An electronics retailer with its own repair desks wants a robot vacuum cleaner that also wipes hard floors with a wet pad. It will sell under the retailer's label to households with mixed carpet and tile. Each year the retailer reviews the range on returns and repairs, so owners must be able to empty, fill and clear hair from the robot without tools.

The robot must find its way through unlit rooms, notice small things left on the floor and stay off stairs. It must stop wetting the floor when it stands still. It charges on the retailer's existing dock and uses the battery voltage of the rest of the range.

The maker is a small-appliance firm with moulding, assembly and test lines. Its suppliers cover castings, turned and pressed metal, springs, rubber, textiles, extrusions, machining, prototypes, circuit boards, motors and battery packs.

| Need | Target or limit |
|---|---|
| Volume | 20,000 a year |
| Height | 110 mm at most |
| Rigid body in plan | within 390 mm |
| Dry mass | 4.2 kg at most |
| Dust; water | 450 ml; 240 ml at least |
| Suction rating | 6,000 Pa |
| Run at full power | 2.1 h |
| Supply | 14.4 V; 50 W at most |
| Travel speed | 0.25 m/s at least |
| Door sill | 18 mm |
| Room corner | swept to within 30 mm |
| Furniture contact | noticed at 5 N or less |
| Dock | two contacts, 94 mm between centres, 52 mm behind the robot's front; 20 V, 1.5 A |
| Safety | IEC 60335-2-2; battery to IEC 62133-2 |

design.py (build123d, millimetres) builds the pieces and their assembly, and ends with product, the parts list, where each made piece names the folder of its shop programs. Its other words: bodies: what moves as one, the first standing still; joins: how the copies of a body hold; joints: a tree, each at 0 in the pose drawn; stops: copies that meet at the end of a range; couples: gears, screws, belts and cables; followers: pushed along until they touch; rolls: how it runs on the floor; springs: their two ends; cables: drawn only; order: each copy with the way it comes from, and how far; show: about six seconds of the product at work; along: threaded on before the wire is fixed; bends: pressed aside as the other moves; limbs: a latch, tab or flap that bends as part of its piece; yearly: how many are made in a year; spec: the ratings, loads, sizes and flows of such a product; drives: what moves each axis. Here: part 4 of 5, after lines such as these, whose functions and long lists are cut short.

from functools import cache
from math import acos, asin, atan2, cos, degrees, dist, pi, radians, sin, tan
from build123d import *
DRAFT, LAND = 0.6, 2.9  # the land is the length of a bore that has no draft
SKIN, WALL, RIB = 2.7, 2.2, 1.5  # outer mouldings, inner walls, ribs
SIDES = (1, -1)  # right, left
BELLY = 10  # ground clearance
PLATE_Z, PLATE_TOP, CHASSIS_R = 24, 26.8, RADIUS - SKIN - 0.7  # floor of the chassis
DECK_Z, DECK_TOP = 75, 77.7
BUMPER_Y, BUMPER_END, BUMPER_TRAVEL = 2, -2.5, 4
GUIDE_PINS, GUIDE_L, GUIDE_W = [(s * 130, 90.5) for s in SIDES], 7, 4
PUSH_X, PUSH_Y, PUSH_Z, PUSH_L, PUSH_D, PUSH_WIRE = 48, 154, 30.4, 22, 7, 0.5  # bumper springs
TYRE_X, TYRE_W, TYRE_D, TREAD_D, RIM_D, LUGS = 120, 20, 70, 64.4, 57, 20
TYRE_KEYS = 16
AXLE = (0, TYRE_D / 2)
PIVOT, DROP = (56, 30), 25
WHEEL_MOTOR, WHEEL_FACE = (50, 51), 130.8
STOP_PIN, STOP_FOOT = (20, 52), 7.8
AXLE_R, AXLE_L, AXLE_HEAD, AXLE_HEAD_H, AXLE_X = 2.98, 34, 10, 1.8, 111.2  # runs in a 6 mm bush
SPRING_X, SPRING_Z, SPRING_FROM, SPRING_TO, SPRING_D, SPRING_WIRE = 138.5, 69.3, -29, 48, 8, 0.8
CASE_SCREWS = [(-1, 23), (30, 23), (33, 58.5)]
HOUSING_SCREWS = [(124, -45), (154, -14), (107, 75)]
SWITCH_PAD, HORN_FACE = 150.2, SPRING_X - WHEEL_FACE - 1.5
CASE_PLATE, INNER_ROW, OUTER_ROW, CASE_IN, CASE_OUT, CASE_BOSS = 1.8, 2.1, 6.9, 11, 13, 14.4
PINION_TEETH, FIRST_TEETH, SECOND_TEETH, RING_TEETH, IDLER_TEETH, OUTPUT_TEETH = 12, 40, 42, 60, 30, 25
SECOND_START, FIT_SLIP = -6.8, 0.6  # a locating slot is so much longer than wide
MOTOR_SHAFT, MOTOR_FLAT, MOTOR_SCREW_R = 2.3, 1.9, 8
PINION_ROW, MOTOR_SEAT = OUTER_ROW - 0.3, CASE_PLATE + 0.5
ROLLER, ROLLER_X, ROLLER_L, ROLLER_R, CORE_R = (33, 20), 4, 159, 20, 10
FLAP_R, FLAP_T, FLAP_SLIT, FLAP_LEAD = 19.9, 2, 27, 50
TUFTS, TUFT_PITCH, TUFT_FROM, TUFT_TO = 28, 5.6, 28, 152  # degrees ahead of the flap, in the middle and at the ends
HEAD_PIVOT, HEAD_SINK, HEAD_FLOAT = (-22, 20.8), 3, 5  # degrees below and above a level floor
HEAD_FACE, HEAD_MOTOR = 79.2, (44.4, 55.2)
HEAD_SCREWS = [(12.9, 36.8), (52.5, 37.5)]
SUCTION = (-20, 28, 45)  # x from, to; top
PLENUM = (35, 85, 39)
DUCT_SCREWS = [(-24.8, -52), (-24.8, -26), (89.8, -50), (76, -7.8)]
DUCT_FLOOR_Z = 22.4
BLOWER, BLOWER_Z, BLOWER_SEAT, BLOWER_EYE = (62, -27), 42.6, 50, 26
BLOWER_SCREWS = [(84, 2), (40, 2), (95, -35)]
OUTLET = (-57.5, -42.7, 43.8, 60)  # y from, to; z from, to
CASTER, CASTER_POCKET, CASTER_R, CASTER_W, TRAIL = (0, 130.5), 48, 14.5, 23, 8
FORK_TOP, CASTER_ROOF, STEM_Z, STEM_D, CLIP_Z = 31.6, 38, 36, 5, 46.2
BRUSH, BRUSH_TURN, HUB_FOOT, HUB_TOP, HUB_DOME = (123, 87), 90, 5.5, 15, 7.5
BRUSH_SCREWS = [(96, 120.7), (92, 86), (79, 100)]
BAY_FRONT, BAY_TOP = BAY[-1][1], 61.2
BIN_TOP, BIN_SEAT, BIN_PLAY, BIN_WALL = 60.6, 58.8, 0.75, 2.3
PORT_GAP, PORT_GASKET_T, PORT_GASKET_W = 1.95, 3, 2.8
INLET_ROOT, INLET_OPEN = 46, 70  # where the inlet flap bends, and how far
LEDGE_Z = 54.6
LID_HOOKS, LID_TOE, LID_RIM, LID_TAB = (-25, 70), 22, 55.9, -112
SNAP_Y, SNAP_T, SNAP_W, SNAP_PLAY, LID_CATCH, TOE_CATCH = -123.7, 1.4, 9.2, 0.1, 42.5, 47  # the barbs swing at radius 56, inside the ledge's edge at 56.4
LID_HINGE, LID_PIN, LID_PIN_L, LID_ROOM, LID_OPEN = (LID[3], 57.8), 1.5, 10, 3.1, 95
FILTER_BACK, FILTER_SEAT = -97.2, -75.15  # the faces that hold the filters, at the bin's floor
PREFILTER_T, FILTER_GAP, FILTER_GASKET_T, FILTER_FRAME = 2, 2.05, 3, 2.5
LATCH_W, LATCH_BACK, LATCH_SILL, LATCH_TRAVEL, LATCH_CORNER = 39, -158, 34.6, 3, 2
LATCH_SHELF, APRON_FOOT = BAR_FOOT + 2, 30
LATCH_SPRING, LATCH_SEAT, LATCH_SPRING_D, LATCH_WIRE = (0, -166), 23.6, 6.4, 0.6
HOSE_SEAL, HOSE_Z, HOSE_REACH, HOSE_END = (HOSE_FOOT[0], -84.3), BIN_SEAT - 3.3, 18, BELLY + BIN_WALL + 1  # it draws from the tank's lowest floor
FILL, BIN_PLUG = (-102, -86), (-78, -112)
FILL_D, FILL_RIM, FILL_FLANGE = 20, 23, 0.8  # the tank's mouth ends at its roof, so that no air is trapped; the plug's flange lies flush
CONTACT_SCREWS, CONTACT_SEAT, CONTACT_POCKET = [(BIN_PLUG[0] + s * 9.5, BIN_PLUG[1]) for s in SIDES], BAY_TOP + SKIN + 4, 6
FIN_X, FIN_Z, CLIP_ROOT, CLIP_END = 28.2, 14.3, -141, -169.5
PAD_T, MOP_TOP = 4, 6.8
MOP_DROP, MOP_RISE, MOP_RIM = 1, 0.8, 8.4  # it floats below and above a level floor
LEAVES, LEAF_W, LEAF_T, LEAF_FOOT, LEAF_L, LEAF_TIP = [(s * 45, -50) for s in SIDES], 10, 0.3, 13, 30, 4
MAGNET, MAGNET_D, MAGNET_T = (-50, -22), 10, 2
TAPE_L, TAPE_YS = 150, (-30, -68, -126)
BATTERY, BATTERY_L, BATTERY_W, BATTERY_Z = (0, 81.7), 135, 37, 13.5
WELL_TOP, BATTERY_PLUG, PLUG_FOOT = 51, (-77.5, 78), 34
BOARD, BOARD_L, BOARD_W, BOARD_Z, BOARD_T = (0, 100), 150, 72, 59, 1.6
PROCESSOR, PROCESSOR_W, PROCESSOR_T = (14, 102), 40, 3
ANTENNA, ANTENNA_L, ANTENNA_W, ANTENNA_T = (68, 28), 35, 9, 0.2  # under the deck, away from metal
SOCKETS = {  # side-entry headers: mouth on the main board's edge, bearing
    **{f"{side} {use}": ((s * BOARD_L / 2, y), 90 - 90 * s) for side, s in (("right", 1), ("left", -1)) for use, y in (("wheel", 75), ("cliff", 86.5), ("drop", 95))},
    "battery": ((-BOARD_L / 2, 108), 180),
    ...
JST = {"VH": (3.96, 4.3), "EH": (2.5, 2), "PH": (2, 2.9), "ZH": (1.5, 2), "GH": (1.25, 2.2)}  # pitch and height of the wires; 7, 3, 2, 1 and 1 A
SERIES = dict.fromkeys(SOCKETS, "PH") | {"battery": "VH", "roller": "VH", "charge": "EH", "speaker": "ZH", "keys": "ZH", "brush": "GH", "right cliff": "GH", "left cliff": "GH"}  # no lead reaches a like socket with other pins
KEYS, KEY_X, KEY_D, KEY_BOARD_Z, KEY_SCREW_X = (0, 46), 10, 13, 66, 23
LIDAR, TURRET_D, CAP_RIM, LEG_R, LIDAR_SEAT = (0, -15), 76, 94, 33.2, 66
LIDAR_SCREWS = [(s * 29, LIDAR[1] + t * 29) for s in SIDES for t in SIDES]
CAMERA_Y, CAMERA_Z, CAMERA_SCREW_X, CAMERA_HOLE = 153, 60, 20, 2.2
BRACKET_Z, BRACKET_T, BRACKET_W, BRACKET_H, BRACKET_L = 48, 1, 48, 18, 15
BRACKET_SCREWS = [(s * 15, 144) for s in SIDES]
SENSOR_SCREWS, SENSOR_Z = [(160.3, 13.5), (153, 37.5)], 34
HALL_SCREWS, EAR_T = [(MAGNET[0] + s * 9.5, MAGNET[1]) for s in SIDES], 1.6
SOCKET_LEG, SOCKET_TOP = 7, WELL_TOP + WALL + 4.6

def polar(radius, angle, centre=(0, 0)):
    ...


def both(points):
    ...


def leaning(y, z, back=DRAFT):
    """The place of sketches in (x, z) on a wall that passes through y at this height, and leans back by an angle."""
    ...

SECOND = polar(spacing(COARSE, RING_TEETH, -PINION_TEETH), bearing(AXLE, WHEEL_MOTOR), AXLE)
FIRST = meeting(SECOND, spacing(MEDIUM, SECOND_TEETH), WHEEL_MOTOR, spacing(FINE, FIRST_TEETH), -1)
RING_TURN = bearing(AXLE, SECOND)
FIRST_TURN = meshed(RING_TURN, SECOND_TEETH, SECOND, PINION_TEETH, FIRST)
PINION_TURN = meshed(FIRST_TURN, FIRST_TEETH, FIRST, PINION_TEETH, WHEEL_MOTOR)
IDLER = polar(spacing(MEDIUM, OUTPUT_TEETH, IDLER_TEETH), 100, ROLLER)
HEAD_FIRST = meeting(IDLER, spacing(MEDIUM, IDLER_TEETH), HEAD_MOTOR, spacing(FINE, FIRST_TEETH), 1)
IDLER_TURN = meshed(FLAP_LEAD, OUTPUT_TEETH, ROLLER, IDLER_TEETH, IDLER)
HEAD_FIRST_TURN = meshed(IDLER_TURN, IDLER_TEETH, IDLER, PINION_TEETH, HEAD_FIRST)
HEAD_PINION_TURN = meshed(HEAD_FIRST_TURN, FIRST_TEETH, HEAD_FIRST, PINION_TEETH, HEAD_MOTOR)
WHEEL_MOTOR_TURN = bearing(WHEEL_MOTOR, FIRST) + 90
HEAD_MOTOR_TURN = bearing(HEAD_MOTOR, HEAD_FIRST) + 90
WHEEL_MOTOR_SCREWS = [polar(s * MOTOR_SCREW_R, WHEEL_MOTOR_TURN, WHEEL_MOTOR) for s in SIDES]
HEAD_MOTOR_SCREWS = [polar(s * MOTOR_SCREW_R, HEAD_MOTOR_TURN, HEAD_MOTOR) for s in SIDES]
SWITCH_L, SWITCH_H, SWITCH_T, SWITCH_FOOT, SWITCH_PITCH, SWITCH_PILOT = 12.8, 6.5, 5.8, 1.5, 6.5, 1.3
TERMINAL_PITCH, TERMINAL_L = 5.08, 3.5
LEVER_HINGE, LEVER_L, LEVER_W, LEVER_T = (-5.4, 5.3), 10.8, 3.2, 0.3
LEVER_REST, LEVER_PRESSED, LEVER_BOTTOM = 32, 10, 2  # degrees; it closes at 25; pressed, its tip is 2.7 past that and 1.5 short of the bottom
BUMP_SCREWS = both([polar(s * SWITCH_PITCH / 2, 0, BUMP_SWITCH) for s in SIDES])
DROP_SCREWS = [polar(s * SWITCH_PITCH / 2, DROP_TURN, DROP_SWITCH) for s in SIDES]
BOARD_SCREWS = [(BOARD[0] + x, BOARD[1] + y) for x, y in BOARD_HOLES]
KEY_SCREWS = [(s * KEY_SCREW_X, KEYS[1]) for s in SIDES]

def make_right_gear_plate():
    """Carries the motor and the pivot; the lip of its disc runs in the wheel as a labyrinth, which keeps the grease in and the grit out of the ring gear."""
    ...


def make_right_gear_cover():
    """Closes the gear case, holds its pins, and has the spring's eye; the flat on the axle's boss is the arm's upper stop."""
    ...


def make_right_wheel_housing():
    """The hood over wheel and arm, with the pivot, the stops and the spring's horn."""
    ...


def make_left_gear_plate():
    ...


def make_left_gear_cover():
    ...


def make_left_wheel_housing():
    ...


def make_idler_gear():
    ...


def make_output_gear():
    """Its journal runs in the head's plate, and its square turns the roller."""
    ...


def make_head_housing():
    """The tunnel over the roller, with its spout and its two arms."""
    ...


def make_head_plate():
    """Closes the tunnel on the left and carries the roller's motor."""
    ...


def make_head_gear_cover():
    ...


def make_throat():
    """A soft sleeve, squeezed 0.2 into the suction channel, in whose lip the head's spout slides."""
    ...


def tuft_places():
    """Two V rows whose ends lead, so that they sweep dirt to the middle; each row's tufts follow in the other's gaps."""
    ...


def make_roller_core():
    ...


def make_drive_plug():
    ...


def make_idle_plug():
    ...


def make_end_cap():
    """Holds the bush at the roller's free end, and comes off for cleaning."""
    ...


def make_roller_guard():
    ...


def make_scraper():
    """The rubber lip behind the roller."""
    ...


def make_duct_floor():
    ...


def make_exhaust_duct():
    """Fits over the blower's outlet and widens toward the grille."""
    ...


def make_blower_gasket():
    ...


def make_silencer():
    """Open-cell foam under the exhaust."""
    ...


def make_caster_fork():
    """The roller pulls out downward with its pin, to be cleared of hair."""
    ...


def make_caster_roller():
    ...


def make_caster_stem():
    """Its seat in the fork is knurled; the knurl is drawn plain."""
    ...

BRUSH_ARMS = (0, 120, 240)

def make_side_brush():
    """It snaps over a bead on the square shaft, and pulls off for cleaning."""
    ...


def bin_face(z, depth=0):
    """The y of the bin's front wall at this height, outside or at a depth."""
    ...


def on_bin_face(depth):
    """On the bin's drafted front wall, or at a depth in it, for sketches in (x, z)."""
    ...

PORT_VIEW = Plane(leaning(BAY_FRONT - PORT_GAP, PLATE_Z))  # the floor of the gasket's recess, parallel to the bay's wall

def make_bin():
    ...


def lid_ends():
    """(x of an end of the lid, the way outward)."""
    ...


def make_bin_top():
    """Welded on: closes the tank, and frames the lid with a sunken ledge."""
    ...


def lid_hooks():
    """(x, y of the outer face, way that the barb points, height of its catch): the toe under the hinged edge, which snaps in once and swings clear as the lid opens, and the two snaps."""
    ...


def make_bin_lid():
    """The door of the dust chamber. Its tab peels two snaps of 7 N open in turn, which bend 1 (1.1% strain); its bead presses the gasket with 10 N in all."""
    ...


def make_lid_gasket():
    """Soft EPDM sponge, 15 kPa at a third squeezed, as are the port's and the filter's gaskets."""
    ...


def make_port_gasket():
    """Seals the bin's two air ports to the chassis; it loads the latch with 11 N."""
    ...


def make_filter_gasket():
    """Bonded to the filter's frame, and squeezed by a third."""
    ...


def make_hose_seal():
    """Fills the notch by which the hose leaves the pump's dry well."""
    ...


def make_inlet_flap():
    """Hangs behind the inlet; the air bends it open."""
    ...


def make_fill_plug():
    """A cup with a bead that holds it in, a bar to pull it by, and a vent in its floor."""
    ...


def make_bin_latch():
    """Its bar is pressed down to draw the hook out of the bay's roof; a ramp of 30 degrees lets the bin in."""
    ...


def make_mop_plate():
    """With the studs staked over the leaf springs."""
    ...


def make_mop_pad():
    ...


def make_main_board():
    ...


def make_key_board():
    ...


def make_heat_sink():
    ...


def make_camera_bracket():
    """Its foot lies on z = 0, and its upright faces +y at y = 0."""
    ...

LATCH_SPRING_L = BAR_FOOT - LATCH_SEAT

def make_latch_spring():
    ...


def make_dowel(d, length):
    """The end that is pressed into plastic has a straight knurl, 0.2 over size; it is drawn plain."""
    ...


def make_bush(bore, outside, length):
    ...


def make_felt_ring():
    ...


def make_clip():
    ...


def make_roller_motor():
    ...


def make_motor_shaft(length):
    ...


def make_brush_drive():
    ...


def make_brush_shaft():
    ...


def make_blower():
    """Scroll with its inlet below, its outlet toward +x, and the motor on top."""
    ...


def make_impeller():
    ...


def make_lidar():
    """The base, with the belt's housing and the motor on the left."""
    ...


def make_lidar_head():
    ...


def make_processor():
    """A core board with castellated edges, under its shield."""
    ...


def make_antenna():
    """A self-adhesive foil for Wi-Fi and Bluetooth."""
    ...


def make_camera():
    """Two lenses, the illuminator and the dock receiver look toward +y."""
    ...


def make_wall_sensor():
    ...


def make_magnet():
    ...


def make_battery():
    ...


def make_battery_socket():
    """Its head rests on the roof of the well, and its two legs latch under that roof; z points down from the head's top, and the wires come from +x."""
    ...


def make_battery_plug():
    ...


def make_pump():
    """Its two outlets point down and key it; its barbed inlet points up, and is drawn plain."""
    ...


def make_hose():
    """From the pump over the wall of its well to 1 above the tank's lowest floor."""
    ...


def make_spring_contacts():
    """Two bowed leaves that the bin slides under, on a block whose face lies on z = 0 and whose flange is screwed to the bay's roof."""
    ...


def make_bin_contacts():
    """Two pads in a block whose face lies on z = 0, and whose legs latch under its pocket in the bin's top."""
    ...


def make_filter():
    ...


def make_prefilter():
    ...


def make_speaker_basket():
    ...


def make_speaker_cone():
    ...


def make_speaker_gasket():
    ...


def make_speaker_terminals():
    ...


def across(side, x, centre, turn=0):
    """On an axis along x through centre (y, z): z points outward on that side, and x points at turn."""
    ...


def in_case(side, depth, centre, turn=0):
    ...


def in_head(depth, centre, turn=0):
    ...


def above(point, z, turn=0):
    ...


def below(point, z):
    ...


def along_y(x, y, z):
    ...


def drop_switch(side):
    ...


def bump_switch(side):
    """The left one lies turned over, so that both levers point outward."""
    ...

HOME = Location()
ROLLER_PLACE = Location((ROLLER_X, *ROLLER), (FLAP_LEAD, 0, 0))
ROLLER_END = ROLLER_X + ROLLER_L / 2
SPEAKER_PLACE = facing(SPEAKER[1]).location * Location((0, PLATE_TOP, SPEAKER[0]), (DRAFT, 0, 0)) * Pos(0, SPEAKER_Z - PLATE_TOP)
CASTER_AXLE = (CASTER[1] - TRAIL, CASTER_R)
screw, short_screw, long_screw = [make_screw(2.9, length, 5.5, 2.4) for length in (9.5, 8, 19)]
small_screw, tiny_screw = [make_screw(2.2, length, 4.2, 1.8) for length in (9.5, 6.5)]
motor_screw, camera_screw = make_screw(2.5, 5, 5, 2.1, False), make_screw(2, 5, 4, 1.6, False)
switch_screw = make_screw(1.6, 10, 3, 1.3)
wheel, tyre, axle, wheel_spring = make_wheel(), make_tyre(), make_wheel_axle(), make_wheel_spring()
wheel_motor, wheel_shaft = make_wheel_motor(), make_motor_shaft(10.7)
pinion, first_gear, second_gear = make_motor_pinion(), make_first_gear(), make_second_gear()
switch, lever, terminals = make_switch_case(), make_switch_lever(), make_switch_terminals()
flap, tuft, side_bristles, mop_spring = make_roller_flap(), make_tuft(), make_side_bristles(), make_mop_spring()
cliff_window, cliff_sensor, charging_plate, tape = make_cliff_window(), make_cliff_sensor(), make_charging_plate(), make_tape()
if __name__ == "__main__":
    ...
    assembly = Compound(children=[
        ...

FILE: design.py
        *[above(p, PLATE_TOP + SWITCH_T) * switch_screw for p in BUMP_SCREWS],  # Bump screw
        HOME * make_right_wheel_housing(),  # Right wheel housing-1
        HOME * make_left_wheel_housing(),  # Left wheel housing-1
        HOME * make_right_gear_plate(),  # Right gear plate-1
        HOME * make_left_gear_plate(),  # Left gear plate-1
        HOME * make_right_gear_cover(),  # Right gear cover-1
        HOME * make_left_gear_cover(),  # Left gear cover-1
        *[above(p, PLATE_TOP + WALL) * screw for p in both(HOUSING_SCREWS)],  # Housing screw
        *[across(s, TYRE_X, AXLE, RING_TURN) * wheel for s in SIDES],  # Wheel
        *[across(s, TYRE_X, AXLE, RING_TURN - 360 / TYRE_KEYS) * tyre for s in SIDES],  # Tyre
        *[across(s, TYRE_X - TYRE_W / 2 + 1.5, AXLE) * make_bush(6.02, 10, 10) for s in SIDES],  # Wheel bush
        *[across(s, AXLE_X, AXLE) * axle for s in SIDES],  # Wheel axle
        *[in_case(s, 0, WHEEL_MOTOR, WHEEL_MOTOR_TURN) * wheel_motor for s in SIDES],  # Wheel motor
        *[in_case(s, 0, WHEEL_MOTOR, PINION_TURN) * wheel_shaft for s in SIDES],  # Wheel motor shaft
        *[in_case(s, MOTOR_SEAT, p) * motor_screw for s in SIDES for p in WHEEL_MOTOR_SCREWS],  # Motor screw
        *[in_case(s, PINION_ROW, WHEEL_MOTOR, PINION_TURN) * pinion for s in SIDES],  # Motor pinion
        *[in_case(s, INNER_ROW, FIRST, FIRST_TURN) * first_gear for s in SIDES],  # First gear
        *[in_case(s, SECOND_START, SECOND, RING_TURN) * second_gear for s in SIDES],  # Second gear
        *[in_case(s, CASE_BOSS - 14, FIRST) * make_dowel(3, 14) for s in SIDES],  # Gear pin
        *[in_case(s, CASE_BOSS - 20, SECOND) * make_dowel(4, 20) for s in SIDES],  # Second gear pin
        *[in_case(s, STOP_FOOT, STOP_PIN) * make_dowel(3, 16) for s in SIDES],  # Stop pin
        *[across(s, 100.2, PIVOT) * make_dowel(4, 50) for s in SIDES],  # Pivot pin
        *[in_case(s, CASE_IN + 0.3, p) * small_screw for s in SIDES for p in CASE_SCREWS],  # Case screw
        *[along_y(s * SPRING_X, SPRING_FROM, SPRING_Z) * wheel_spring for s in SIDES],  # Wheel spring
        *[drop_switch(s) * switch for s in SIDES],  # Drop switch
        *[drop_switch(s) * lever for s in SIDES],  # Drop lever
        *[drop_switch(s) * terminals for s in SIDES],  # Drop terminals
        *[across(s, SWITCH_PAD + SWITCH_T, p) * switch_screw for s in SIDES for p in DROP_SCREWS],  # Drop screw
        HOME * make_head_housing(),  # Head housing-1
        HOME * make_head_plate(),  # Head plate-1
        HOME * make_head_gear_cover(),  # Head gear cover-1
        *[in_head(CASE_OUT, p) * long_screw for p in HEAD_SCREWS],  # Head screw
        in_head(0, HEAD_MOTOR, HEAD_MOTOR_TURN) * make_roller_motor(),  # Roller motor-1
        in_head(0, HEAD_MOTOR, HEAD_PINION_TURN) * make_motor_shaft(12),  # Roller motor shaft-1
        *[in_head(MOTOR_SEAT, p) * motor_screw for p in HEAD_MOTOR_SCREWS],  # Motor screw
        in_head(PINION_ROW, HEAD_MOTOR, HEAD_PINION_TURN) * pinion,  # Motor pinion-3
        in_head(INNER_ROW, HEAD_FIRST, HEAD_FIRST_TURN) * first_gear,  # First gear-3
        in_head(INNER_ROW, IDLER, IDLER_TURN) * make_idler_gear(),  # Idler gear-1
        in_head(INNER_ROW, ROLLER, FLAP_LEAD) * make_output_gear(),  # Output gear-1
        *[in_head(CASE_BOSS - 14, p) * make_dowel(3, 14) for p in (HEAD_FIRST, IDLER, ROLLER)],  # Gear pin
        across(1, -HEAD_FACE, ROLLER) * make_felt_ring(),  # Felt ring-1
        HOME * make_throat(),  # Throat-1
        ROLLER_PLACE * make_roller_core(),  # Roller core-1
        *[ROLLER_PLACE * Location((0, s * FLAP_T / 2, 0), (s * 90, 0, 0)) * flap for s in SIDES],  # Roller flap
        *[ROLLER_PLACE * place * tuft for place in tuft_places()],  # Tuft
        across(-1, ROLLER_L - ROLLER_END, ROLLER, FLAP_LEAD) * make_drive_plug(),  # Drive plug-1
        across(1, ROLLER_END, ROLLER) * make_idle_plug(),  # Idle plug-1
        across(1, ROLLER_END - 8, ROLLER) * make_dowel(3, 16),  # Roller pin-1
        across(1, ROLLER_END + 1.8, ROLLER) * make_end_cap(),  # End cap-1
        across(1, ROLLER_END + 1.8, ROLLER) * make_bush(3.03, 6, 4),  # Roller bush-1
        HOME * make_roller_guard(),  # Roller guard-1
        HOME * make_scraper(),  # Scraper-1
        HOME * make_duct_floor(),  # Duct floor-1
        *[below(p, DUCT_FLOOR_Z) * screw for p in DUCT_SCREWS],  # Duct screw
        above(BLOWER, PLENUM[2] + WALL) * make_blower_gasket(),  # Blower gasket-1
        HOME * make_blower(),  # Blower-1
        above(BLOWER, 0) * make_impeller(),  # Impeller-1
        *[above(p, BLOWER_SEAT + WALL) * screw for p in BLOWER_SCREWS],  # Blower screw
        HOME * make_exhaust_duct(),  # Exhaust duct-1
        above((0, 0), PLATE_TOP) * make_silencer(),  # Silencer-1
        above(CASTER, 0) * make_caster_fork(),  # Caster fork-1
        across(1, 0, CASTER_AXLE) * make_caster_roller(),  # Caster roller-1
        across(1, -18, CASTER_AXLE) * make_dowel(3, 36),  # Caster pin-1
        above(CASTER, STEM_Z) * make_caster_stem(),  # Caster stem-1
        above(CASTER, CLIP_Z + 0.02) * make_clip(),  # Caster clip-1
        HOME * make_brush_drive(),  # Brush drive-1
        above(BRUSH, 0, BRUSH_TURN) * make_brush_shaft(),  # Brush shaft-1
        *[above(p, PLATE_TOP + WALL) * screw for p in BRUSH_SCREWS],  # Brush screw
        above(BRUSH, 0, BRUSH_TURN) * make_side_brush(),  # Side brush-1
        *[above(BRUSH, 0, BRUSH_TURN + a) * side_bristles for a in BRUSH_ARMS],  # Side bristles
        above(BATTERY, BATTERY_Z) * make_battery(),  # Battery-1
        below(BATTERY_PLUG, SOCKET_TOP) * Rot(0, 0, -90) * make_battery_socket(),  # Battery socket-1
        above(BATTERY_PLUG, 0) * make_battery_plug(),  # Battery plug-1
        above(BOARD, BOARD_Z) * make_main_board(),  # Main board-1
        *[above(p, BOARD_Z + BOARD_T) * short_screw for p in BOARD_SCREWS],  # Board screw
        above(PROCESSOR, BOARD_Z + BOARD_T) * make_processor(),  # Processor-1
        above(PROCESSOR, BOARD_Z + BOARD_T + PROCESSOR_T) * make_heat_sink(),  # Heat sink-1
        below(ANTENNA, DECK_Z) * make_antenna(),  # Antenna-1
        above(KEYS, KEY_BOARD_Z) * make_key_board(),  # Key board-1
        *[below(p, KEY_BOARD_Z) * tiny_screw for p in KEY_SCREWS],  # Key screw
        above(LIDAR, 0) * make_lidar(),  # Lidar-1
        above(LIDAR, 0) * make_lidar_head(),  # Lidar head-1
        *[below(p, LIDAR_SEAT - 2) * screw for p in LIDAR_SCREWS],  # Lidar screw
        above((0, CAMERA_Y), BRACKET_Z) * make_camera_bracket(),  # Camera bracket-1
        above((0, CAMERA_Y), CAMERA_Z) * make_camera(),  # Camera-1
        *[Location((s * CAMERA_SCREW_X, CAMERA_Y - BRACKET_T, CAMERA_Z), (90, 0, 0)) * camera_screw for s in SIDES],  # Camera screw
        *[above(p, BRACKET_Z + BRACKET_T) * short_screw for p in BRACKET_SCREWS],  # Bracket screw
        HOME * make_wall_sensor(),  # Wall sensor-1
        *[above(p, SENSOR_Z + 2) * small_screw for p in SENSOR_SCREWS],  # Sensor screw
        SPEAKER_PLACE * make_speaker_basket(),  # Speaker basket-1
        SPEAKER_PLACE * make_speaker_cone(),  # Speaker cone-1
        SPEAKER_PLACE * make_speaker_gasket(),  # Speaker gasket-1
        SPEAKER_PLACE * make_speaker_terminals(),  # Speaker terminals-1
        above(BIN_PLUG, BAY_TOP) * make_spring_contacts(),  # Spring contacts-1
        *[above(p, CONTACT_SEAT + EAR_T) * tiny_screw for p in CONTACT_SCREWS],  # Contact screw
        HOME * make_bin(),  # Bin-1
        HOME * make_bin_top(),  # Bin top-1
        HOME * make_bin_lid(),  # Bin lid-1
        *[across(way, abs(x) + 5.2 - LID_PIN_L, LID_HINGE) * make_dowel(LID_PIN, LID_PIN_L) for x, way in lid_ends()],  # Lid pin
        above((0, 0), LEDGE_Z) * make_lid_gasket(),  # Lid gasket-1
        PORT_VIEW.offset(-PORT_GASKET_T).location * make_port_gasket(),  # Port gasket-1
        on_bin_face(BIN_WALL) * make_inlet_flap(),  # Inlet flap-1
        leaning(FILTER_BACK + PREFILTER_T, BELLY) * make_prefilter(),  # Prefilter-1
        HOME * make_filter(),  # Filter-1
        leaning(FILTER_SEAT - FILTER_GAP + FILTER_GASKET_T, BELLY, -DRAFT) * make_filter_gasket(),  # Filter gasket-1
        above(FILL, BIN_TOP - FILL_FLANGE) * make_fill_plug(),  # Fill plug-1
        HOME * make_bin_latch(),  # Bin latch-1
        above(LATCH_SPRING, LATCH_SEAT) * make_latch_spring(),  # Latch spring-1
        HOME * make_pump(),  # Pump-1
        HOME * make_hose(),  # Hose-1
        along_y(*HOSE_SEAL, HOSE_Z) * make_hose_seal(),  # Hose seal-1
        below(BIN_PLUG, BIN_TOP) * make_bin_contacts(),  # Bin contacts-1
        HOME * make_mop_plate(),  # Mop plate-1
        *[above(p, MOP_TOP) * mop_spring for p in LEAVES],  # Mop spring
        above(MAGNET, MOP_RIM - MAGNET_T) * make_magnet(),  # Mop magnet-1
        HOME * make_mop_pad(),  # Mop pad-1
        *[above((0, y), PAD_T + 0.4) * tape for y in TAPE_YS],  # Hook tape
        *[above((0, y), PAD_T) * tape for y in TAPE_YS],  # Loop tape
    ])


# ---------------------------------------------------------------- the product

X, Y, UP, DOWN = (1, 0, 0), (0, 1, 0), (0, 0, 1), (0, 0, -1)
LEFT, BACK = (-1, 0, 0), (0, -1, 0)
HANDS = (("right", "Right", 1, 1), ("left", "Left", 2, -1))
GRAPHITE, BLACK, SMOKE, GREEN = "#5a5a5c plastic", "#2c2c2e plastic", "#58595b plastic", "#1fa347 plastic"


def copies(name, *numbers):
    return [f"{name}-{n}" for n in numbers]


def every(name, count):
    return copies(name, *range(1, count + 1))


def made(material, finish, folder=None, **more):
    return {"folder": folder, "material": material, "finish": finish, **more}


def unit(name, material, finish, grams, **more):
    return {"bought": name, "material": material, "finish": finish, "grams": grams, **more}


def put(names, way=None, travel=40, **more):
    return {"put": [names] if isinstance(names, str) else names, **({"from": way, "travel": travel} if way else {}), **more}


def hinge(name, on, at, axis=X, **more):
    return {"name": name, "type": "hinge", "on": on, "moves": name, "at": at, "axis": axis, **more}


def slide(name, on, at, axis, travel, **more):
    return {"name": name, "type": "slide", "on": on, "moves": name, "at": at, "axis": axis, "range": travel, **more}


def lever_hinge(name, place, axis):
    return hinge(name, "frame", tuple((place * Pos(*LEVER_HINGE, SWITCH_T / 2)).position), axis, range=[0, LEVER_REST - LEVER_BOTTOM])


def mesh(follows, drive, ratio, *between):
    return {"follows": follows, "drive": drive, "ratio": ratio, "between": between}


def tapped(d, pitch, places, way):
    return [{"male": False, "d": d, "pitch": pitch, "from": p, "to": [a + b for a, b in zip(p, way)]} for p in places]


MOTOR_THREADS = tapped(2.5, 0.45, [(s * MOTOR_SCREW_R, 0, 0) for s in SIDES], (0, 0, -3))
WHEEL_MOTOR_NAME = "brushed DC motor 32 x 20 with flatted shaft and Hall encoder, 14.4 V, 5600 rpm, 3.5 mN m, stall 15 mN m at 0.9 A"
ROLLER_MOTOR_NAME = "brushed DC motor of size 385 with flatted shaft, 12 V 12 W, 9500 rpm, 8 mN m, stall 50 mN m"
BRUSH_DRIVE_NAME = "side brush gear motor 14.4 V 2 W, 40:1, 180 rpm, 0.03 N m"
BLOWER_NAME = "brushless blower motor with driver, scroll and impeller, 14.4 V 25 W, 36000 rpm, 6000 Pa"
LIDAR_NAME = "360 degree laser distance sensor with its motor, 5 V 2 W, 330 rpm"
SPEAKER_NAME = "small loudspeaker 28 x 5, 8 ohm, 0.5 W"
SWITCH_NAME = "detector switch with lever and sliding contacts, 13 x 6, 0.1 A, 4 mm of overtravel"
PINS = (("Gear pin", 3, 14), ("Stop pin", 3, 16), ("Second gear pin", 4, 20), ("Pivot pin", 4, 50))
RINSED_PINS = (("Roller pin", 3, 16), ("Lid pin", LID_PIN, LID_PIN_L))  # roller and bin are washed under the tap

pieces = {
    "Chassis": made("PC-ABS V0", BLACK),
    "Bottom cover": made("PC-ABS V0", "#454547 plastic"),
    "Upper shell": made("ABS", GRAPHITE),
    "Top panel": made("PC", BLACK),
    "Turret cap": made("PC", GRAPHITE),
    "Keypad": made("silicone", "dark grey rubber"),
    "Bumper": made("ABS", GRAPHITE),
    "Bumper strip": made("ABS", "#454547 plastic"),
    "Wall window": made("PC", BLACK),
    "Camera window": made("PC", "clear"),
    "Cliff window": made("PC", "clear"),
    "Glide pad": made("PET", GRAPHITE),
    "Charging plate": made("brass C260", "nickel", set=True),
    **{f"{hand} {part}": made("ABS", BLACK) for hand in ("Right", "Left") for part in ("wheel housing", "gear cover")},
    **{f"{hand} gear plate": made("PA6-GF30", BLACK) for hand in ("Right", "Left")},
    "Head plate": made("PA6", BLACK),
    "Wheel": made("acetal (POM)", BLACK),
    "Tyre": made("TPE", "#414143 plastic"),
    "Wheel axle": made("cold-heading steel C10C", "zinc steel"),
    "Motor pinion": made("PA6", "white plastic"),
    "First gear": made("acetal (POM)", "white plastic"),
    "Second gear": made("PA6", "white plastic"),
    "Idler gear": made("PA6", "white plastic"),
    "Output gear": made("acetal (POM)", "white plastic"),
    **{name: made("stainless steel 304", "steel") for name in ("Wheel spring", "Bumper spring", "Latch spring")},
    **{name: made("ABS", BLACK) for name in ("Head housing", "Head gear cover", "Drive plug", "Idle plug", "End cap", "Duct floor", "Exhaust duct", "Bin latch")},
    "Roller core": made("ABS", GREEN),
    "Roller flap": made("rubber NR", GREEN),
    "Roller guard": made("ABS", "#454547 plastic"),
    "Scraper": made("rubber NR", "#454547 plastic"),
    "Throat": made("TPE", "black rubber"),
    "Felt ring": made("felt", "grey felt"),
    **{name: made("foam", "black foam") for name in ("Blower gasket", "Silencer", "Lid gasket", "Port gasket", "Filter gasket")},
    "Hose seal": made("rubber EPDM", "black rubber"),
    "Caster fork": made("PA6-GF30", BLACK),
    "Caster roller": made("acetal (POM)", "#454547 plastic"),
    "Caster stem": made("free-cutting steel 11SMnPb30", "zinc steel"),
    "Side brush": made("TPE", "#3a3a3c plastic"),
    "Main board": made("FR4", "green"),
    "Key board": made("FR4", "green"),
    "Heat sink": made("aluminium 6063-T6", "aluminium"),
    "Camera bracket": made("galvanised steel DX51D", "zinc steel"),
    **{name: made("PC", SMOKE) for name in ("Bin", "Bin top", "Bin lid")},
    "Inlet flap": made("rubber NR", "black rubber"),
    "Fill plug": made("silicone", "dark grey rubber"),
    "Mop plate": made("ABS", "#454547 plastic", set=True),
    "Mop spring": made("stainless spring steel 301", "stainless steel", flexible=True),
    "Mop pad": made("fabric", "#a8a8a8 fabric"),
}

for name, piece in pieces.items():
    piece["folder"] = name.lower().replace(" ", "_")
pieces |= {
    **{f"{use} screw": {"bought": "TAPPING 2.9x9.5"} for use in ("Cover", "Shell", "Housing", "Duct", "Blower", "Brush", "Lidar")},
    **{f"{use} screw": {"bought": "TAPPING 2.9x8"} for use in ("Board", "Bracket")},
    **{f"{use} screw": {"bought": "TAPPING 2.2x9.5"} for use in ("Turret", "Strip", "Case", "Sensor", "Hall")},
    **{f"{use} screw": {"bought": "TAPPING 1.6x10"} for use in ("Bump", "Drop")},
    "Head screw": {"bought": "TAPPING 2.9x19"},
    **{f"{use} screw": {"bought": "TAPPING 2.2x6.5"} for use in ("Key", "Contact")},
    "Motor screw": {"bought": "ISO7045 M2.5x5"},  # motor and camera screws have a locking patch
    "Camera screw": {"bought": "ISO7045 M2x5"},
    **{name: unit(f"knurled pin {d} x {length}, hardened", "steel", "steel", round(0.00617 * d * d * length, 1)) for name, d, length in PINS},
    **{name: unit(f"knurled pin {d} x {length}, stainless", "stainless steel 303", "stainless steel", round(0.00617 * d * d * length, 1)) for name, d, length in RINSED_PINS},
    "Caster pin": unit("plain pin 3 x 36, hardened", "steel", "steel", 2),
    "Caster clip": {"bought": "DIN6799 4"},
    "Wheel bush": unit("sintered bronze bush 6 x 10 x 10", "sintered bronze", "bronze", 3.3),
    "Roller bush": unit("sintered bronze bush 3 x 6 x 4", "sintered bronze", "bronze", 0.6),
    "Wheel motor": unit(WHEEL_MOTOR_NAME, "steel", "zinc steel", 52, threads=MOTOR_THREADS),
    "Wheel motor shaft": unit(WHEEL_MOTOR_NAME, "steel", "steel", 0.5),
    "Roller motor": unit(ROLLER_MOTOR_NAME, "steel", "zinc steel", 75.2, threads=MOTOR_THREADS),
    "Roller motor shaft": unit(ROLLER_MOTOR_NAME, "steel", "steel", 0.5),
    "Brush drive": unit(BRUSH_DRIVE_NAME, "ABS", BLACK, 58),
    "Brush shaft": unit(BRUSH_DRIVE_NAME, "acetal (POM)", "white plastic", 2),
    "Blower": unit(BLOWER_NAME, "PBT-GF30", BLACK, 150),
    "Impeller": unit(BLOWER_NAME, "PBT-GF30", "grey plastic", 20),
    "Lidar": unit(LIDAR_NAME, "ABS", BLACK, 125),
    "Lidar head": unit(LIDAR_NAME, "ABS", BLACK, 55),
    **{f"{use} switch": unit(SWITCH_NAME, "pbt", "black plastic", 0.45) for use in ("Bump", "Drop")},
    **{f"{use} lever": unit(SWITCH_NAME, "stainless steel 301", "stainless steel", 0.1) for use in ("Bump", "Drop")},
    **{f"{use} terminals": unit(SWITCH_NAME, "brass", "silver-plated", 0.066) for use in ("Bump", "Drop")},
    "Processor": unit("application processor core board 40 x 40 with Wi-Fi and Bluetooth, 5 V 2.5 W", "FR4", "nickel", 12),
    "Antenna": unit(f"self-adhesive foil antenna {ANTENNA_L} x {ANTENNA_W}, 2.4 GHz, with 200 mm of coaxial lead and a U.FL plug", "polyimide", BLACK, 0.1),
    "Battery": unit("lithium-ion battery pack 14.4 V 6800 mAh, 4S2P 18650, with protection board and thermistor", "PVC", "blue plastic", 424),
    "Battery socket": unit("snap-in panel socket, 3 poles, 3.96 pitch, 7 A", "PA6", "white plastic", 1.8),
    "Battery plug": unit("wire plug with catch, 3 poles, 3.96 pitch, 7 A", "PA6", "white plastic", 1.2),
    "Charge pin": unit("spring contact pin 4 x 16 with knurled barrel, 3 A, 1.5 mm stroke", "brass", "gold", 1),
    "Camera": unit("stereo camera module with infrared illuminator and dock receiver, 5 V 1.5 W", "ABS", BLACK, 18, threads=tapped(2, 0.4, [(s * CAMERA_SCREW_X, 0, 0) for s in SIDES], (0, 5, 0))),
    "Wall sensor": unit("infrared wall sensor module 3.3 V", "ABS", BLACK, 7),
    "Cliff sensor": unit("infrared cliff sensor module 3.3 V", "PC", BLACK, 2),
    "Mop sensor": unit("Hall sensor module 3.3 V", "PC", BLACK, 1.5),
    "Mop magnet": unit(f"disc magnet {MAGNET_D} x {MAGNET_T}, NdFeB, epoxy coated", "NdFeB", "black", 1.2),
    "Speaker basket": unit(SPEAKER_NAME, "zinc steel", "zinc steel", 5.2),
    "Speaker cone": unit(SPEAKER_NAME, "paper or polyester film", "black", 0.16, flexible=True),
    "Speaker gasket": unit(SPEAKER_NAME, "grey board", "grey", 0.08),
    "Speaker terminals": unit(SPEAKER_NAME, "epoxy board with solder pads", "green", 0.03),
    "Spring contacts": unit("leaf spring connector, 2 poles, 2 A", "PBT-GF30", BLACK, 1),
    "Bin contacts": unit("snap-in contact pad connector, 2 poles, 2 A", "PA6", BLACK, 1),
    "Pump": unit("micro metering pump with two outlets, 5 V 1 W", "PP", "white plastic", 22),
    "Hose": unit("silicone hose 2.5 x 4", "silicone", "clear", 1, tube=4),
    "Filter": unit("pleated H13 filter 70 x 33 x 18", "paper", "white", 12),
    "Prefilter": unit("mesh pre-filter 70 x 33", "PA6", "grey plastic", 2),
    "Tuft": unit("nylon filament tuft 2 x 12 with its wire anchor", "PA6", "black plastic", 0.05, flexible=True),
    "Side bristles": unit("nylon bristle bundle 4 x 1.4 x 54", "PA6", "#8a8a8a plastic", 0.3, flexible=True),
    "Hook tape": unit("hook and loop tape 16 x 150", "PA6", BLACK, 0.8),
    "Loop tape": unit("hook and loop tape 16 x 150", "fabric", "grey fabric", 0.8),
}

bodies = {
    "frame": ["Chassis-1"],
    "bumper": ["Bumper-1", "Bumper strip-1", "Wall window-1", "Camera window-1", *every("Strip screw", 6)],
    "head": ["Head housing-1", "Head plate-1", "Head gear cover-1", *every("Head screw", 2), "Roller motor-1", *copies("Motor screw", 5, 6), *copies("Gear pin", 3, 4, 5), "Felt ring-1", "End cap-1", "Roller bush-1", "Roller guard-1", "Scraper-1"],
    "roller": ["Roller core-1", *every("Roller flap", 2), *every("Tuft", 2 * TUFTS), "Drive plug-1", "Idle plug-1", "Roller pin-1", "Output gear-1"],
    "idler": ["Idler gear-1"],
    "head first gear": ["First gear-3"],
    "roller rotor": ["Roller motor shaft-1", "Motor pinion-3"],
    "caster": ["Caster fork-1", "Caster pin-1", "Caster stem-1", "Caster clip-1"],
    "caster roller": ["Caster roller-1"],
    "side brush": ["Side brush-1", "Brush shaft-1", *every("Side bristles", 3)],
    "blower": ["Impeller-1"],
    "lidar": ["Lidar head-1"],
    "bin": [*[f"{name}-1" for name in ("Bin", "Bin top", "Lid gasket", "Port gasket", "Inlet flap", "Filter", "Filter gasket", "Prefilter", "Fill plug", "Latch spring", "Pump", "Hose", "Hose seal", "Bin contacts")], *every("Lid pin", 2)],
    "lid": ["Bin lid-1"],
    "mop": ["Mop plate-1", "Mop pad-1", "Mop magnet-1", *every("Mop spring", 2), *every("Hook tape", 3), *every("Loop tape", 3)],
    "latch": ["Bin latch-1"],
}
BIN_OUT, SNAP_BEND, CLIP_BEND, CLIP_X = 175, 5, 4, FIN_X + 2  # the lid's snaps need 4.2 degrees
BUMPER_SWING = round(degrees(BUMPER_TRAVEL / (2 * GUIDE_PINS[0][0])), 2)  # one pin at the front of its slot, the other at the back
joints = [
    {"name": "bumper", "type": "turn-slide", "on": "frame", "moves": "bumper", "at": (0, GUIDE_PINS[0][1], DECK_Z), "axis": BACK, "about": UP,
     "range": {"slide": [0, BUMPER_TRAVEL], "turn": [-BUMPER_SWING, BUMPER_SWING]}, "after": {"bumper.slide": BUMPER_TRAVEL / 2}},
    hinge("head", "frame", (0, *HEAD_PIVOT), range=[-HEAD_SINK, HEAD_FLOAT], holds_by="load", lifted=True),  # it rides on its bristles and lip
    hinge("roller", "head", (ROLLER_X, *ROLLER)),
    hinge("idler", "head", (-HEAD_FACE - 4, *IDLER)),
    hinge("head first gear", "head", (-HEAD_FACE - 6, *HEAD_FIRST)),
    hinge("roller rotor", "head", (-HEAD_FACE, *HEAD_MOTOR)),
    hinge("caster", "frame", (*CASTER, CASTER_ROOF), UP),
    hinge("caster roller", "caster", (0, *CASTER_AXLE)),
    hinge("side brush", "frame", (*BRUSH, PLATE_Z), UP),
    hinge("blower", "frame", (*BLOWER, OUTLET[3] + 4), UP),
    hinge("lidar", "frame", (*LIDAR, LIDAR_SEAT + 4), UP),
    slide("bin", "frame", (0, -110, 35), BACK, [0, BIN_OUT], comes_out=True, after={"latch": LATCH_TRAVEL}),
    slide("latch", "bin", (*LATCH_SPRING, LATCH_SHELF), DOWN, [0, LATCH_TRAVEL]),
    hinge("lid", "bin", (LID_TOE, *LID_HINGE), LEFT, range=[0, LID_OPEN], holds_by=["Bin lid-1", "Bin top-1"], after={"latch": LATCH_TRAVEL, "bin": BIN_OUT, "left snap": SNAP_BEND, "right snap": SNAP_BEND}),
    slide("mop", "bin", (0, -110, MOP_TOP), UP, [-MOP_DROP, MOP_RISE], holds_by="load", lifted=True),  # its leaf springs press it on the floor
]
limbs = [
    {"name": "inlet flap", "of": "Inlet flap-1", "box": [(SUCTION[0] - 2, PLATE_Z - 1, -1), (SUCTION[1] + 2, INLET_ROOT, 2)], "at": (0, bin_face(INLET_ROOT, BIN_WALL + 0.25), INLET_ROOT), "axis": LEFT, "range": [0, INLET_OPEN]},
    *[{"name": name, "of": "Bin lid-1", "box": [(x - 6, y - way * 0.4 - 1.6, catch - 4), (x + 6, y - way * 0.4 + 1.6, LID_RIM - 0.1)], "at": (x, y - way * SNAP_T / 2, LID_RIM - 0.1), "axis": (-way, 0, 0), "range": [0, SNAP_BEND]}
      for name, (x, y, way, catch) in zip(("toe", "left snap", "right snap"), lid_hooks())],
    *[{"name": f"{side} clip", "of": "Mop plate-1", "box": [(s * CLIP_X - 6, CLIP_END - 0.1, MOP_TOP), (s * CLIP_X + 6, CLIP_ROOT, 18)], "at": (s * (FIN_X - 2.6), CLIP_ROOT, BELLY), "axis": (0, 0, -s), "range": [0, CLIP_BEND]}
      for side, _, _, s in HANDS],
]
stops = [
    {"joint": "bumper.slide", "at": 0, "between": ["Bumper-1", "Upper shell-1"]},
    {"joint": "bumper.slide", "at": BUMPER_TRAVEL, "between": ["Bumper strip-1", "Chassis-1"]},
    {"joint": "head", "at": -HEAD_SINK, "between": ["Head housing-1", "Bottom cover-1"]},
    {"joint": "head", "at": HEAD_FLOAT, "between": ["Head housing-1", "Chassis-1"]},
    {"joint": "latch", "at": 0, "between": ["Bin latch-1", "Bin top-1"]},
    {"joint": "latch", "at": LATCH_TRAVEL, "between": ["Bin latch-1", "Bin-1"]},
    {"joint": "lid", "at": LID_OPEN, "between": ["Bin lid-1", "Bin top-1"]},
    *[{"joint": "mop", "at": at, "between": ["Mop plate-1", "Bin-1"]} for at in (-MOP_DROP, MOP_RISE)],
]
couples = [
    mesh("idler", "roller", -OUTPUT_TEETH / IDLER_TEETH, "Idler gear-1", "Output gear-1"),
    mesh("head first gear", "idler", -IDLER_TEETH / PINION_TEETH, "First gear-3", "Idler gear-1"),
    mesh("roller rotor", "head first gear", -FIRST_TEETH / PINION_TEETH, "Motor pinion-3", "First gear-3"),
]
drives = [
    {"joint": "roller", "by": ["Roller motor-1", "Roller motor shaft-1"], "rated": 0.045, "peak": 0.2, "speed": 7200},
    {"joint": "side brush", "by": ["Brush drive-1", "Brush shaft-1"], "rated": 0.03, "peak": 0.1, "speed": 1080},
    {"joint": "blower", "by": ["Blower-1", "Impeller-1"], "rated": 0.0045, "peak": 0.008, "speed": 216000},
    {"joint": "lidar", "by": ["Lidar-1", "Lidar head-1"], "rated": 0.003, "peak": 0.01, "speed": 1980},
]
springs = [{"copy": "Latch spring-1", "from": ["bin", (*LATCH_SPRING, LATCH_SEAT)], "to": ["latch", (*LATCH_SPRING, LATCH_SEAT + LATCH_SPRING_L)]}]
followers = []
joins = [
    ["Top panel-1", "Upper shell-1", "snap"],
    ["Keypad-1", "Upper shell-1", "press"],  # and the key board clamps it under the deck
    ["Wall window-1", "Bumper-1", "glue"],
    ["Camera window-1", "Bumper-1", "glue"],
    *[[plate, "Bottom cover-1", "stake"] for plate in every("Charging plate", 2)],  # its legs are folded over
    *[[disc_pad, "Bottom cover-1", "glue"] for disc_pad in every("Glide pad", 2)],
    *[[pin, "Chassis-1", "press"] for pin in every("Charge pin", 2)],
    ["Battery socket-1", "Chassis-1", "snap"],
    ["Battery plug-1", "Battery socket-1", "press"],
    *[[pane, "Bottom cover-1", "glue"] for pane in every("Cliff window", 5)],
    *[[sensor, "Chassis-1", "snap"] for sensor in every("Cliff sensor", 5)],
    *[[pin, "Head gear cover-1", "press"] for pin in copies("Gear pin", 3, 4, 5)],
    ["Motor pinion-3", "Roller motor shaft-1", "press"],
    ["Felt ring-1", "Head plate-1", "glue"],
    ["Throat-1", "Chassis-1", "clamp"],  # by the duct floor's screws
    *[[flap, "Roller core-1", "snap"] for flap in every("Roller flap", 2)],
    *[[tuft, "Roller core-1", "press"] for tuft in every("Tuft", 2 * TUFTS)],
    *[[plug, "Roller core-1", "weld"] for plug in ("Drive plug-1", "Idle plug-1")],
    ["Roller pin-1", "Idle plug-1", "press"],
    ["Roller bush-1", "End cap-1", "press"],
    *[["Roller guard-1", part, "snap"] for part in ("Head housing-1", "Head plate-1")],
    ["Scraper-1", "Roller guard-1", "glue"],
    ["Blower gasket-1", "Chassis-1", "glue"],
    ["Silencer-1", "Chassis-1", "glue"],
    ["Exhaust duct-1", "Blower-1", "press"],  # and a stop on the chassis keeps it there
    ["Speaker gasket-1", "Chassis-1", "glue"],
    ["Processor-1", "Main board-1", "solder"],
    ["Heat sink-1", "Processor-1", "glue"],
    ["Antenna-1", "Upper shell-1", "glue"],
    ["Caster pin-1", "Caster fork-1", "snap"],
    ["Caster stem-1", "Caster fork-1", "press"],
    ["Caster clip-1", "Caster stem-1", "snap"],
    ["Side brush-1", "Brush shaft-1", "snap"],
    *[["Side brush-1", tuft, "overmould"] for tuft in every("Side bristles", 3)],
    ["Bin top-1", "Bin-1", "weld"],
    *[[pin, "Bin top-1", "press"] for pin in every("Lid pin", 2)],
    ["Lid gasket-1", "Bin top-1", "glue"],
    ["Port gasket-1", "Bin-1", "glue"],
    ["Inlet flap-1", "Bin-1", "glue"],
    ["Fill plug-1", "Bin top-1", "press"],
    ["Filter gasket-1", "Filter-1", "glue"],
    ["Hose seal-1", "Hose-1", "press"],
    ["Hose-1", "Pump-1", "press"],
    ["Bin contacts-1", "Bin top-1", "snap"],
    *[["Mop plate-1", leaf, "stake"] for leaf in every("Mop spring", 2)],
    ["Mop magnet-1", "Mop plate-1", "glue"],
    *[[tape, "Mop plate-1", "glue"] for tape in every("Hook tape", 3)],
    *[[tape, "Mop pad-1", "sew"] for tape in every("Loop tape", 3)],
]
modules = []

for side, Side, n, s in HANDS:
    arm, out, inward = f"{side} arm", (s, 0, 0), (-s, 0, 0)
    plate, cover, housing = f"{Side} gear plate-1", f"{Side} gear cover-1", f"{Side} wheel housing-1"
    motor_screws, case_screws = copies("Motor screw", 2 * n - 1, 2 * n), copies("Case screw", 3 * n - 2, 3 * n - 1, 3 * n)
    pins = [f"Gear pin-{n}", f"Second gear pin-{n}"]
    bodies |= {
        arm: [plate, cover, f"Wheel motor-{n}", f"Wheel axle-{n}", f"Stop pin-{n}", *pins, *motor_screws, *case_screws],
        f"{side} wheel": [f"Wheel-{n}", f"Tyre-{n}", f"Wheel bush-{n}"],
        f"{side} second gear": [f"Second gear-{n}"],
        f"{side} first gear": [f"First gear-{n}"],
        f"{side} rotor": [f"Wheel motor shaft-{n}", f"Motor pinion-{n}"],
        f"{side} drop lever": [f"Drop lever-{n}"],
        f"{side} bump lever": [f"Bump lever-{n}"],
    }
    joints += [
        hinge(arm, "frame", (s * WHEEL_FACE, *PIVOT), range=[0, DROP], holds_by="load", lifted=True),
        hinge(f"{side} wheel", arm, (s * TYRE_X, *AXLE)),
        hinge(f"{side} second gear", arm, (s * WHEEL_FACE, *SECOND)),
        hinge(f"{side} first gear", arm, (s * (WHEEL_FACE + 6), *FIRST)),
        hinge(f"{side} rotor", arm, (s * WHEEL_FACE, *WHEEL_MOTOR)),
        lever_hinge(f"{side} drop lever", drop_switch(s), LEFT),
        lever_hinge(f"{side} bump lever", bump_switch(s), (0, 0, -s)),
    ]
    stops += [{"joint": arm, "at": at, "between": [copy, housing]} for at, copy in ((0, cover), (DROP, f"Stop pin-{n}"))]
    followers += [
        {"joint": f"{side} drop lever", "between": [f"Drop lever-{n}", f"Stop pin-{n}"], "toward": -1},
        {"joint": f"{side} bump lever", "between": [f"Bump lever-{n}", "Bumper strip-1"], "toward": -1},
    ]
    couples += [
        mesh(f"{side} second gear", f"{side} wheel", RING_TEETH / PINION_TEETH, f"Second gear-{n}", f"Wheel-{n}"),
        mesh(f"{side} first gear", f"{side} second gear", -SECOND_TEETH / PINION_TEETH, f"First gear-{n}", f"Second gear-{n}"),
        mesh(f"{side} rotor", f"{side} first gear", -FIRST_TEETH / PINION_TEETH, f"Motor pinion-{n}", f"First gear-{n}"),
    ]
    drives += [{"joint": f"{side} wheel", "by": [f"Wheel motor-{n}", f"Wheel motor shaft-{n}"], "rated": 0.15, "peak": 0.63, "speed": 480}]
    springs += [
        {"copy": f"Wheel spring-{n}", "from": ["frame", (s * SPRING_X, SPRING_FROM, SPRING_Z)], "to": [arm, (s * SPRING_X, SPRING_TO, SPRING_Z)]},
        {"copy": f"Bumper spring-{n}", "from": ["frame", (s * PUSH_X, PUSH_Y - PUSH_L, PUSH_Z)], "to": ["bumper", (s * PUSH_X, PUSH_Y, PUSH_Z)]},
    ]
    joins += [
        *[[pin, cover, "press"] for pin in (*pins, f"Stop pin-{n}", f"Wheel axle-{n}")],
        [f"Pivot pin-{n}", housing, "press"],
        [f"Motor pinion-{n}", f"Wheel motor shaft-{n}", "press"],
        [f"Wheel bush-{n}", f"Wheel-{n}", "press"],
        [f"Tyre-{n}", f"Wheel-{n}", "overmould"],
    ]
    modules += [
        {"group": f"{side} wheel", "steps": [put(f"Wheel-{n}"), put(f"Tyre-{n}", out), put(f"Wheel bush-{n}", inward, 20)]},
        {"group": f"{side} motor", "steps": [put(plate), put([f"Wheel motor-{n}", f"Wheel motor shaft-{n}"], inward), put(motor_screws, out, 15), put(f"Motor pinion-{n}", out, 15)]},
        {"group": f"{side} module", "steps": [
            put(cover), put(pins, inward, 25), put(f"First gear-{n}", inward, 25), put(f"Second gear-{n}", inward, 25), put(f"@{side} motor", inward, 30), put(case_screws, out, 20),
            put(f"@{side} wheel", inward), put(f"Wheel axle-{n}", inward), put(housing, UP, 60), put(f"Pivot pin-{n}", out, 60), put(f"Stop pin-{n}", out, 20),
            put([f"Drop switch-{n}", f"Drop lever-{n}", f"Drop terminals-{n}"], out, 15), put(copies("Drop screw", 2 * n - 1, 2 * n), out, 20), put(f"Wheel spring-{n}", UP, 20)]},
        put(f"@{side} module", UP, 80),
    ]

tuft_ways = [tuple(Plane(ROLLER_PLACE * place).z_dir) for place in tuft_places()]
order = [
    # the chassis stands upright on a nest
    put("Chassis-1"),
    {"group": "caster roller", "steps": [put("Caster roller-1"), put("Caster pin-1", X, 45)]},
    {"group": "caster", "steps": [put("Caster fork-1"), put("Caster stem-1", UP, 15), put("@caster roller", DOWN)]},
    put("@caster", DOWN, 60), put("Caster clip-1", path=[(-10, 0, 0), (0, 0, 40)]),
    put("Wall sensor-1", UP, 60), put(every("Sensor screw", 2), UP, 60),
    *modules,
    put(every("Housing screw", 6), UP, 60),
    put(["Brush drive-1", "Brush shaft-1"], UP, 70), put(every("Brush screw", 3), UP, 60),
    put("Blower gasket-1", UP), put("Silencer-1", UP, 60),
    {"group": "blower", "steps": [put(["Blower-1", "Impeller-1"]), put("Exhaust duct-1", X, 15)]},
    put("@blower", UP, 50), put(every("Blower screw", 3), UP),
    put([f"Speaker {part}-1" for part in ("basket", "cone", "gasket", "terminals")], UP, 50), put("Spring contacts-1", UP, 20), put(every("Contact screw", 2), UP, 20), put("Battery socket-1", UP, 40),
    *[put([f"Bump {part}-{n}" for part in ("switch", "lever", "terminals")], UP, 60) for n in (1, 2)], put(every("Bump screw", 4), UP, 60), put(every("Bumper spring", 2), UP, 60),
    {"group": "camera", "steps": [put("Camera bracket-1"), put("Camera-1", Y, 15), put(every("Camera screw", 2), BACK, 20)]},
    put("@camera", UP), put(every("Bracket screw", 2), UP),
    # turned over; the sensors' plugs are passed through the floor
    put(every("Charge pin", 2), DOWN, 30), put(every("Cliff sensor", 5), DOWN, 30), put("Mop sensor-1", DOWN, 30), put(every("Hall screw", 2), DOWN, 30),
    {"group": "head motor", "steps": [put("Head plate-1"), put(["Roller motor-1", "Roller motor shaft-1"], X), put(copies("Motor screw", 5, 6), LEFT, 15), put("Motor pinion-3", LEFT, 15), put("Felt ring-1", X, 15)]},
    {"group": "head", "steps": [
        put("Head gear cover-1"), put(copies("Gear pin", 3, 4, 5), X, 20), put("First gear-3", X, 20), put("Idler gear-1", X, 20), put("Output gear-1", X, 20), put("@head motor", X, 30),
        put("Head housing-1", X, 60), put(every("Head screw", 2), LEFT, 30), put("Throat-1", BACK, 20)]},
    put("@head", DOWN, 80), put("Duct floor-1", DOWN, 30), put(every("Duct screw", 4), DOWN, 30),
    put("Battery plug-1", DOWN, 60), put("Battery-1", DOWN, 60),
    {"group": "hose", "steps": [put("Hose-1"), put("Hose seal-1", along="Hose-1")]},
    {"group": "filter", "steps": [put("Filter-1"), put("Filter gasket-1", Y, 10)]},
    {"group": "bin top", "steps": [
        put("Bin top-1"), put("Bin contacts-1", UP, 15), put("Fill plug-1", UP, 15), put("Lid gasket-1", UP, 15), put("Bin lid-1", UP, 25),
        put("Lid pin-1", X, 30), put("Lid pin-2", LEFT, 30)]},
    {"group": "bin", "steps": [
        put("Bin-1"), put("Inlet flap-1", UP, 45), put("Port gasket-1", Y, 10), put("Pump-1", UP, 60), put("@hose", UP, 50), put("Latch spring-1", UP, 50), put("Bin latch-1", UP, 50),
        put("Prefilter-1", UP, 50), put("@filter", UP, 50), put("@bin top", UP, 30)]},
    put("@bin", DOWN, 60),
    {"group": "cover", "steps": [put("Bottom cover-1"), put(every("Charging plate", 2), DOWN, 15), put(every("Glide pad", 2), DOWN, 15), put(every("Cliff window", 5), UP, 20)]},
    put("@cover", DOWN), put(every("Cover screw", 4), DOWN, 30),
    {"group": "roller", "steps": [
        put("Roller core-1"), put("Drive plug-1", LEFT, 15), put("Idle plug-1", X, 15), *[put(f"Tuft-{n}", way, 15) for n, way in enumerate(tuft_ways, 1)],
        put("Roller flap-1", (0, *polar(1, 90 + FLAP_LEAD)), 15), put("Roller flap-2", (0, *polar(-1, 90 + FLAP_LEAD)), 15),
        put("Roller pin-1", X, 20), put("Roller bush-1", X, 15), put("End cap-1", X, 15)]},
    put("@roller", path=[(4.8, 0, 0), (0, 0, -50)]),
    {"group": "guard", "steps": [put("Roller guard-1"), put("Scraper-1", DOWN, 15)]},
    put("@guard", DOWN, 30),
    {"group": "side brush", "steps": [put(every("Side bristles", 3)), put("Side brush-1", UP)]},
    put("@side brush", DOWN, 25),
    # upright again; every lead is plugged into the main board before the shell is lowered
    {"group": "board", "steps": [put("Main board-1"), put("Processor-1", UP, 10), put("Heat sink-1", UP, 15)]},
    put("@board", UP, 30), put(every("Board screw", 4), UP, 30),
    {"group": "shell", "steps": [
        put("Upper shell-1"), put("Turret cap-1", UP, 30), put(every("Turret screw", 4), DOWN, 70), put(["Lidar-1", "Lidar head-1"], DOWN, 90), put(every("Lidar screw", 4), DOWN, 60),
        put("Keypad-1", DOWN, 70), put("Key board-1", DOWN, 60), put(every("Key screw", 2), DOWN, 60), put("Antenna-1", DOWN, 60)]},
    put("@shell", UP, 70), put(every("Shell screw", 8), UP, 40),
    put("Bumper strip-1", Y, 190),
    {"group": "bumper", "steps": [put("Bumper-1"), put("Wall window-1", LEFT, 25), put("Camera window-1", BACK, 25)]},
    put("@bumper", UP, 80), put(every("Strip screw", 6), DOWN, 30),
    put("Top panel-1", UP),
    {"group": "mop", "steps": [
        put("Mop plate-1"), put([*every("Mop spring", 2), "Mop magnet-1"], UP, 15), *[put([f"Hook tape-{n}", f"Loop tape-{n}"], DOWN, 10) for n in (1, 2, 3)], put("Mop pad-1", DOWN, 10)]},
    put("@mop", BACK, 180),
]


def lead(d, colour, leaves, enters, *stations):
    """A cable through points of the frame, or (body, point); it leaves the first and enters the last in the directions given."""
    stations = [s if isinstance(s[0], str) else ("frame", s) for s in stations]
    points = [Vector(point) for _, point in stations]
    ways = [Vector(leaves), *[(b - a).normalized() + (c - b).normalized() for a, b, c in zip(points, points[1:], points[2:])], Vector(enters)]
    through = [[body, [round(v, 2) for v in point], [round(v, 3) for v in way.normalized()]] for (body, _), point, way in zip(stations, points, ways)]
    return {"d": d, "finish": f"{colour} rubber", "through": through}


def from_socket(name, pole, d, colour, enters, *stations):
    """A cable from a socket of the main board; pole counts pitches from the socket's middle, to the left as the cable leaves."""
    mouth, way = SOCKETS[name]
    pitch, high = JST[SERIES[name]]
    return lead(d, colour, (*polar(1, way), 0), enters, (*polar(pole * pitch, way + 90, mouth), BOARD_Z + BOARD_T + high), *stations)


def harness(name, colours, enters, *stations, turn=0):
    """A bundle with one core from each pole of a socket."""
    middle, count = from_socket(name, 0, 0, "", enters, *stations)["through"][1:], len(colours)
    core = lambda k: [(body, tuple(Plane(point, z_dir=way).from_local_coords(polar(0.15 * count, turn + 360 * k / count)))) for body, point, way in middle]
    return [from_socket(name, k - (count - 1) / 2, 0.9, colour, enters, *core(k)) for k, colour in enumerate(colours)]


def shifted(points, by):
    return [tuple(Vector(point) + Vector(by)) for point in points]


def terminal(place, x):
    return tuple((place * Pos(x, -SWITCH_FOOT - TERMINAL_L, SWITCH_T / 2)).position)


# Rails, all made on the main board:
#   14.4 V, 3.4 A at full power and 5 A with drives stalled: from the battery (its own protection board and thermistor) through the 5 A fuse F1 and the main switch Q1; cable "battery"
#     the start key or the dock turns Q1 on, and the controller holds it; it lets go after a long press, ten idle minutes off the dock, or at 12.4 V; 40 uA flow then
#   5 V, 1.5 A: step-down converter U1, for processor, lidar, camera, pump and amplifier; it is fed by the dock through D9, or else by the battery through D10
#   3.3 V, 0.2 A: regulator U2, for controller, gyroscope, encoders, infrared sensors and the mop's Hall sensor
#   20 V, 1.5 A from the dock: charging plates, spring pins, cable "charge", and the charger U7, which runs on the dock alone: 0.2 A into a flat pack, then 1 A up to 16.8 V
# Drives and inputs, by the name of their socket:
#   wheel: H-bridges U4 and U5 (3.6 A) to the motors (0.9 A stalled); the Hall encoder's three cores lie in the same bundle
#     their shunts show the controller a knock at the rear; it holds backing to 0.15 m/s
#   roller, brush, pump: low-side switches Q4 to Q6 (5.7 A) with freewheel diodes
#     the roller's motor is pulsed down to 12 V, and turned off when its shunt shows 3.5 A; behind that stands the resettable fuse F2 of 1.5 A
#     the side brush is turned off when its shunt shows 0.3 A; behind that stands the resettable fuse F3 of 0.2 A
#     the pump is fed through the bin's two contacts, and its winding tells the controller that the bin is in
#   blower: 14.4 V at 1.8 A on doubled poles, speed command and tachometer for its own driver
#   lidar (serial), camera (USB) and antenna (coaxial, 50 ohm): to the processor; speaker: amplifier U8
#   cliff, wall: analogue inputs; bump, keys, mop: digital inputs
#     the fourth core of each side's cliff cable is for the rear sensor, whose cores are soldered on at the front one
#   drop: digital inputs; these switches, or either key, make the controller turn off all drives
# Soldered ends are sleeved and spotted with glue, and the cables end in plugs; neither is drawn
PAIR = ((-0.5, "red"), (0.5, "black"))
THREE, FOUR, FIVE = ("red", "white", "black"), ("red", "white", "yellow", "black"), ("red", "blue", "white", "yellow", "black")
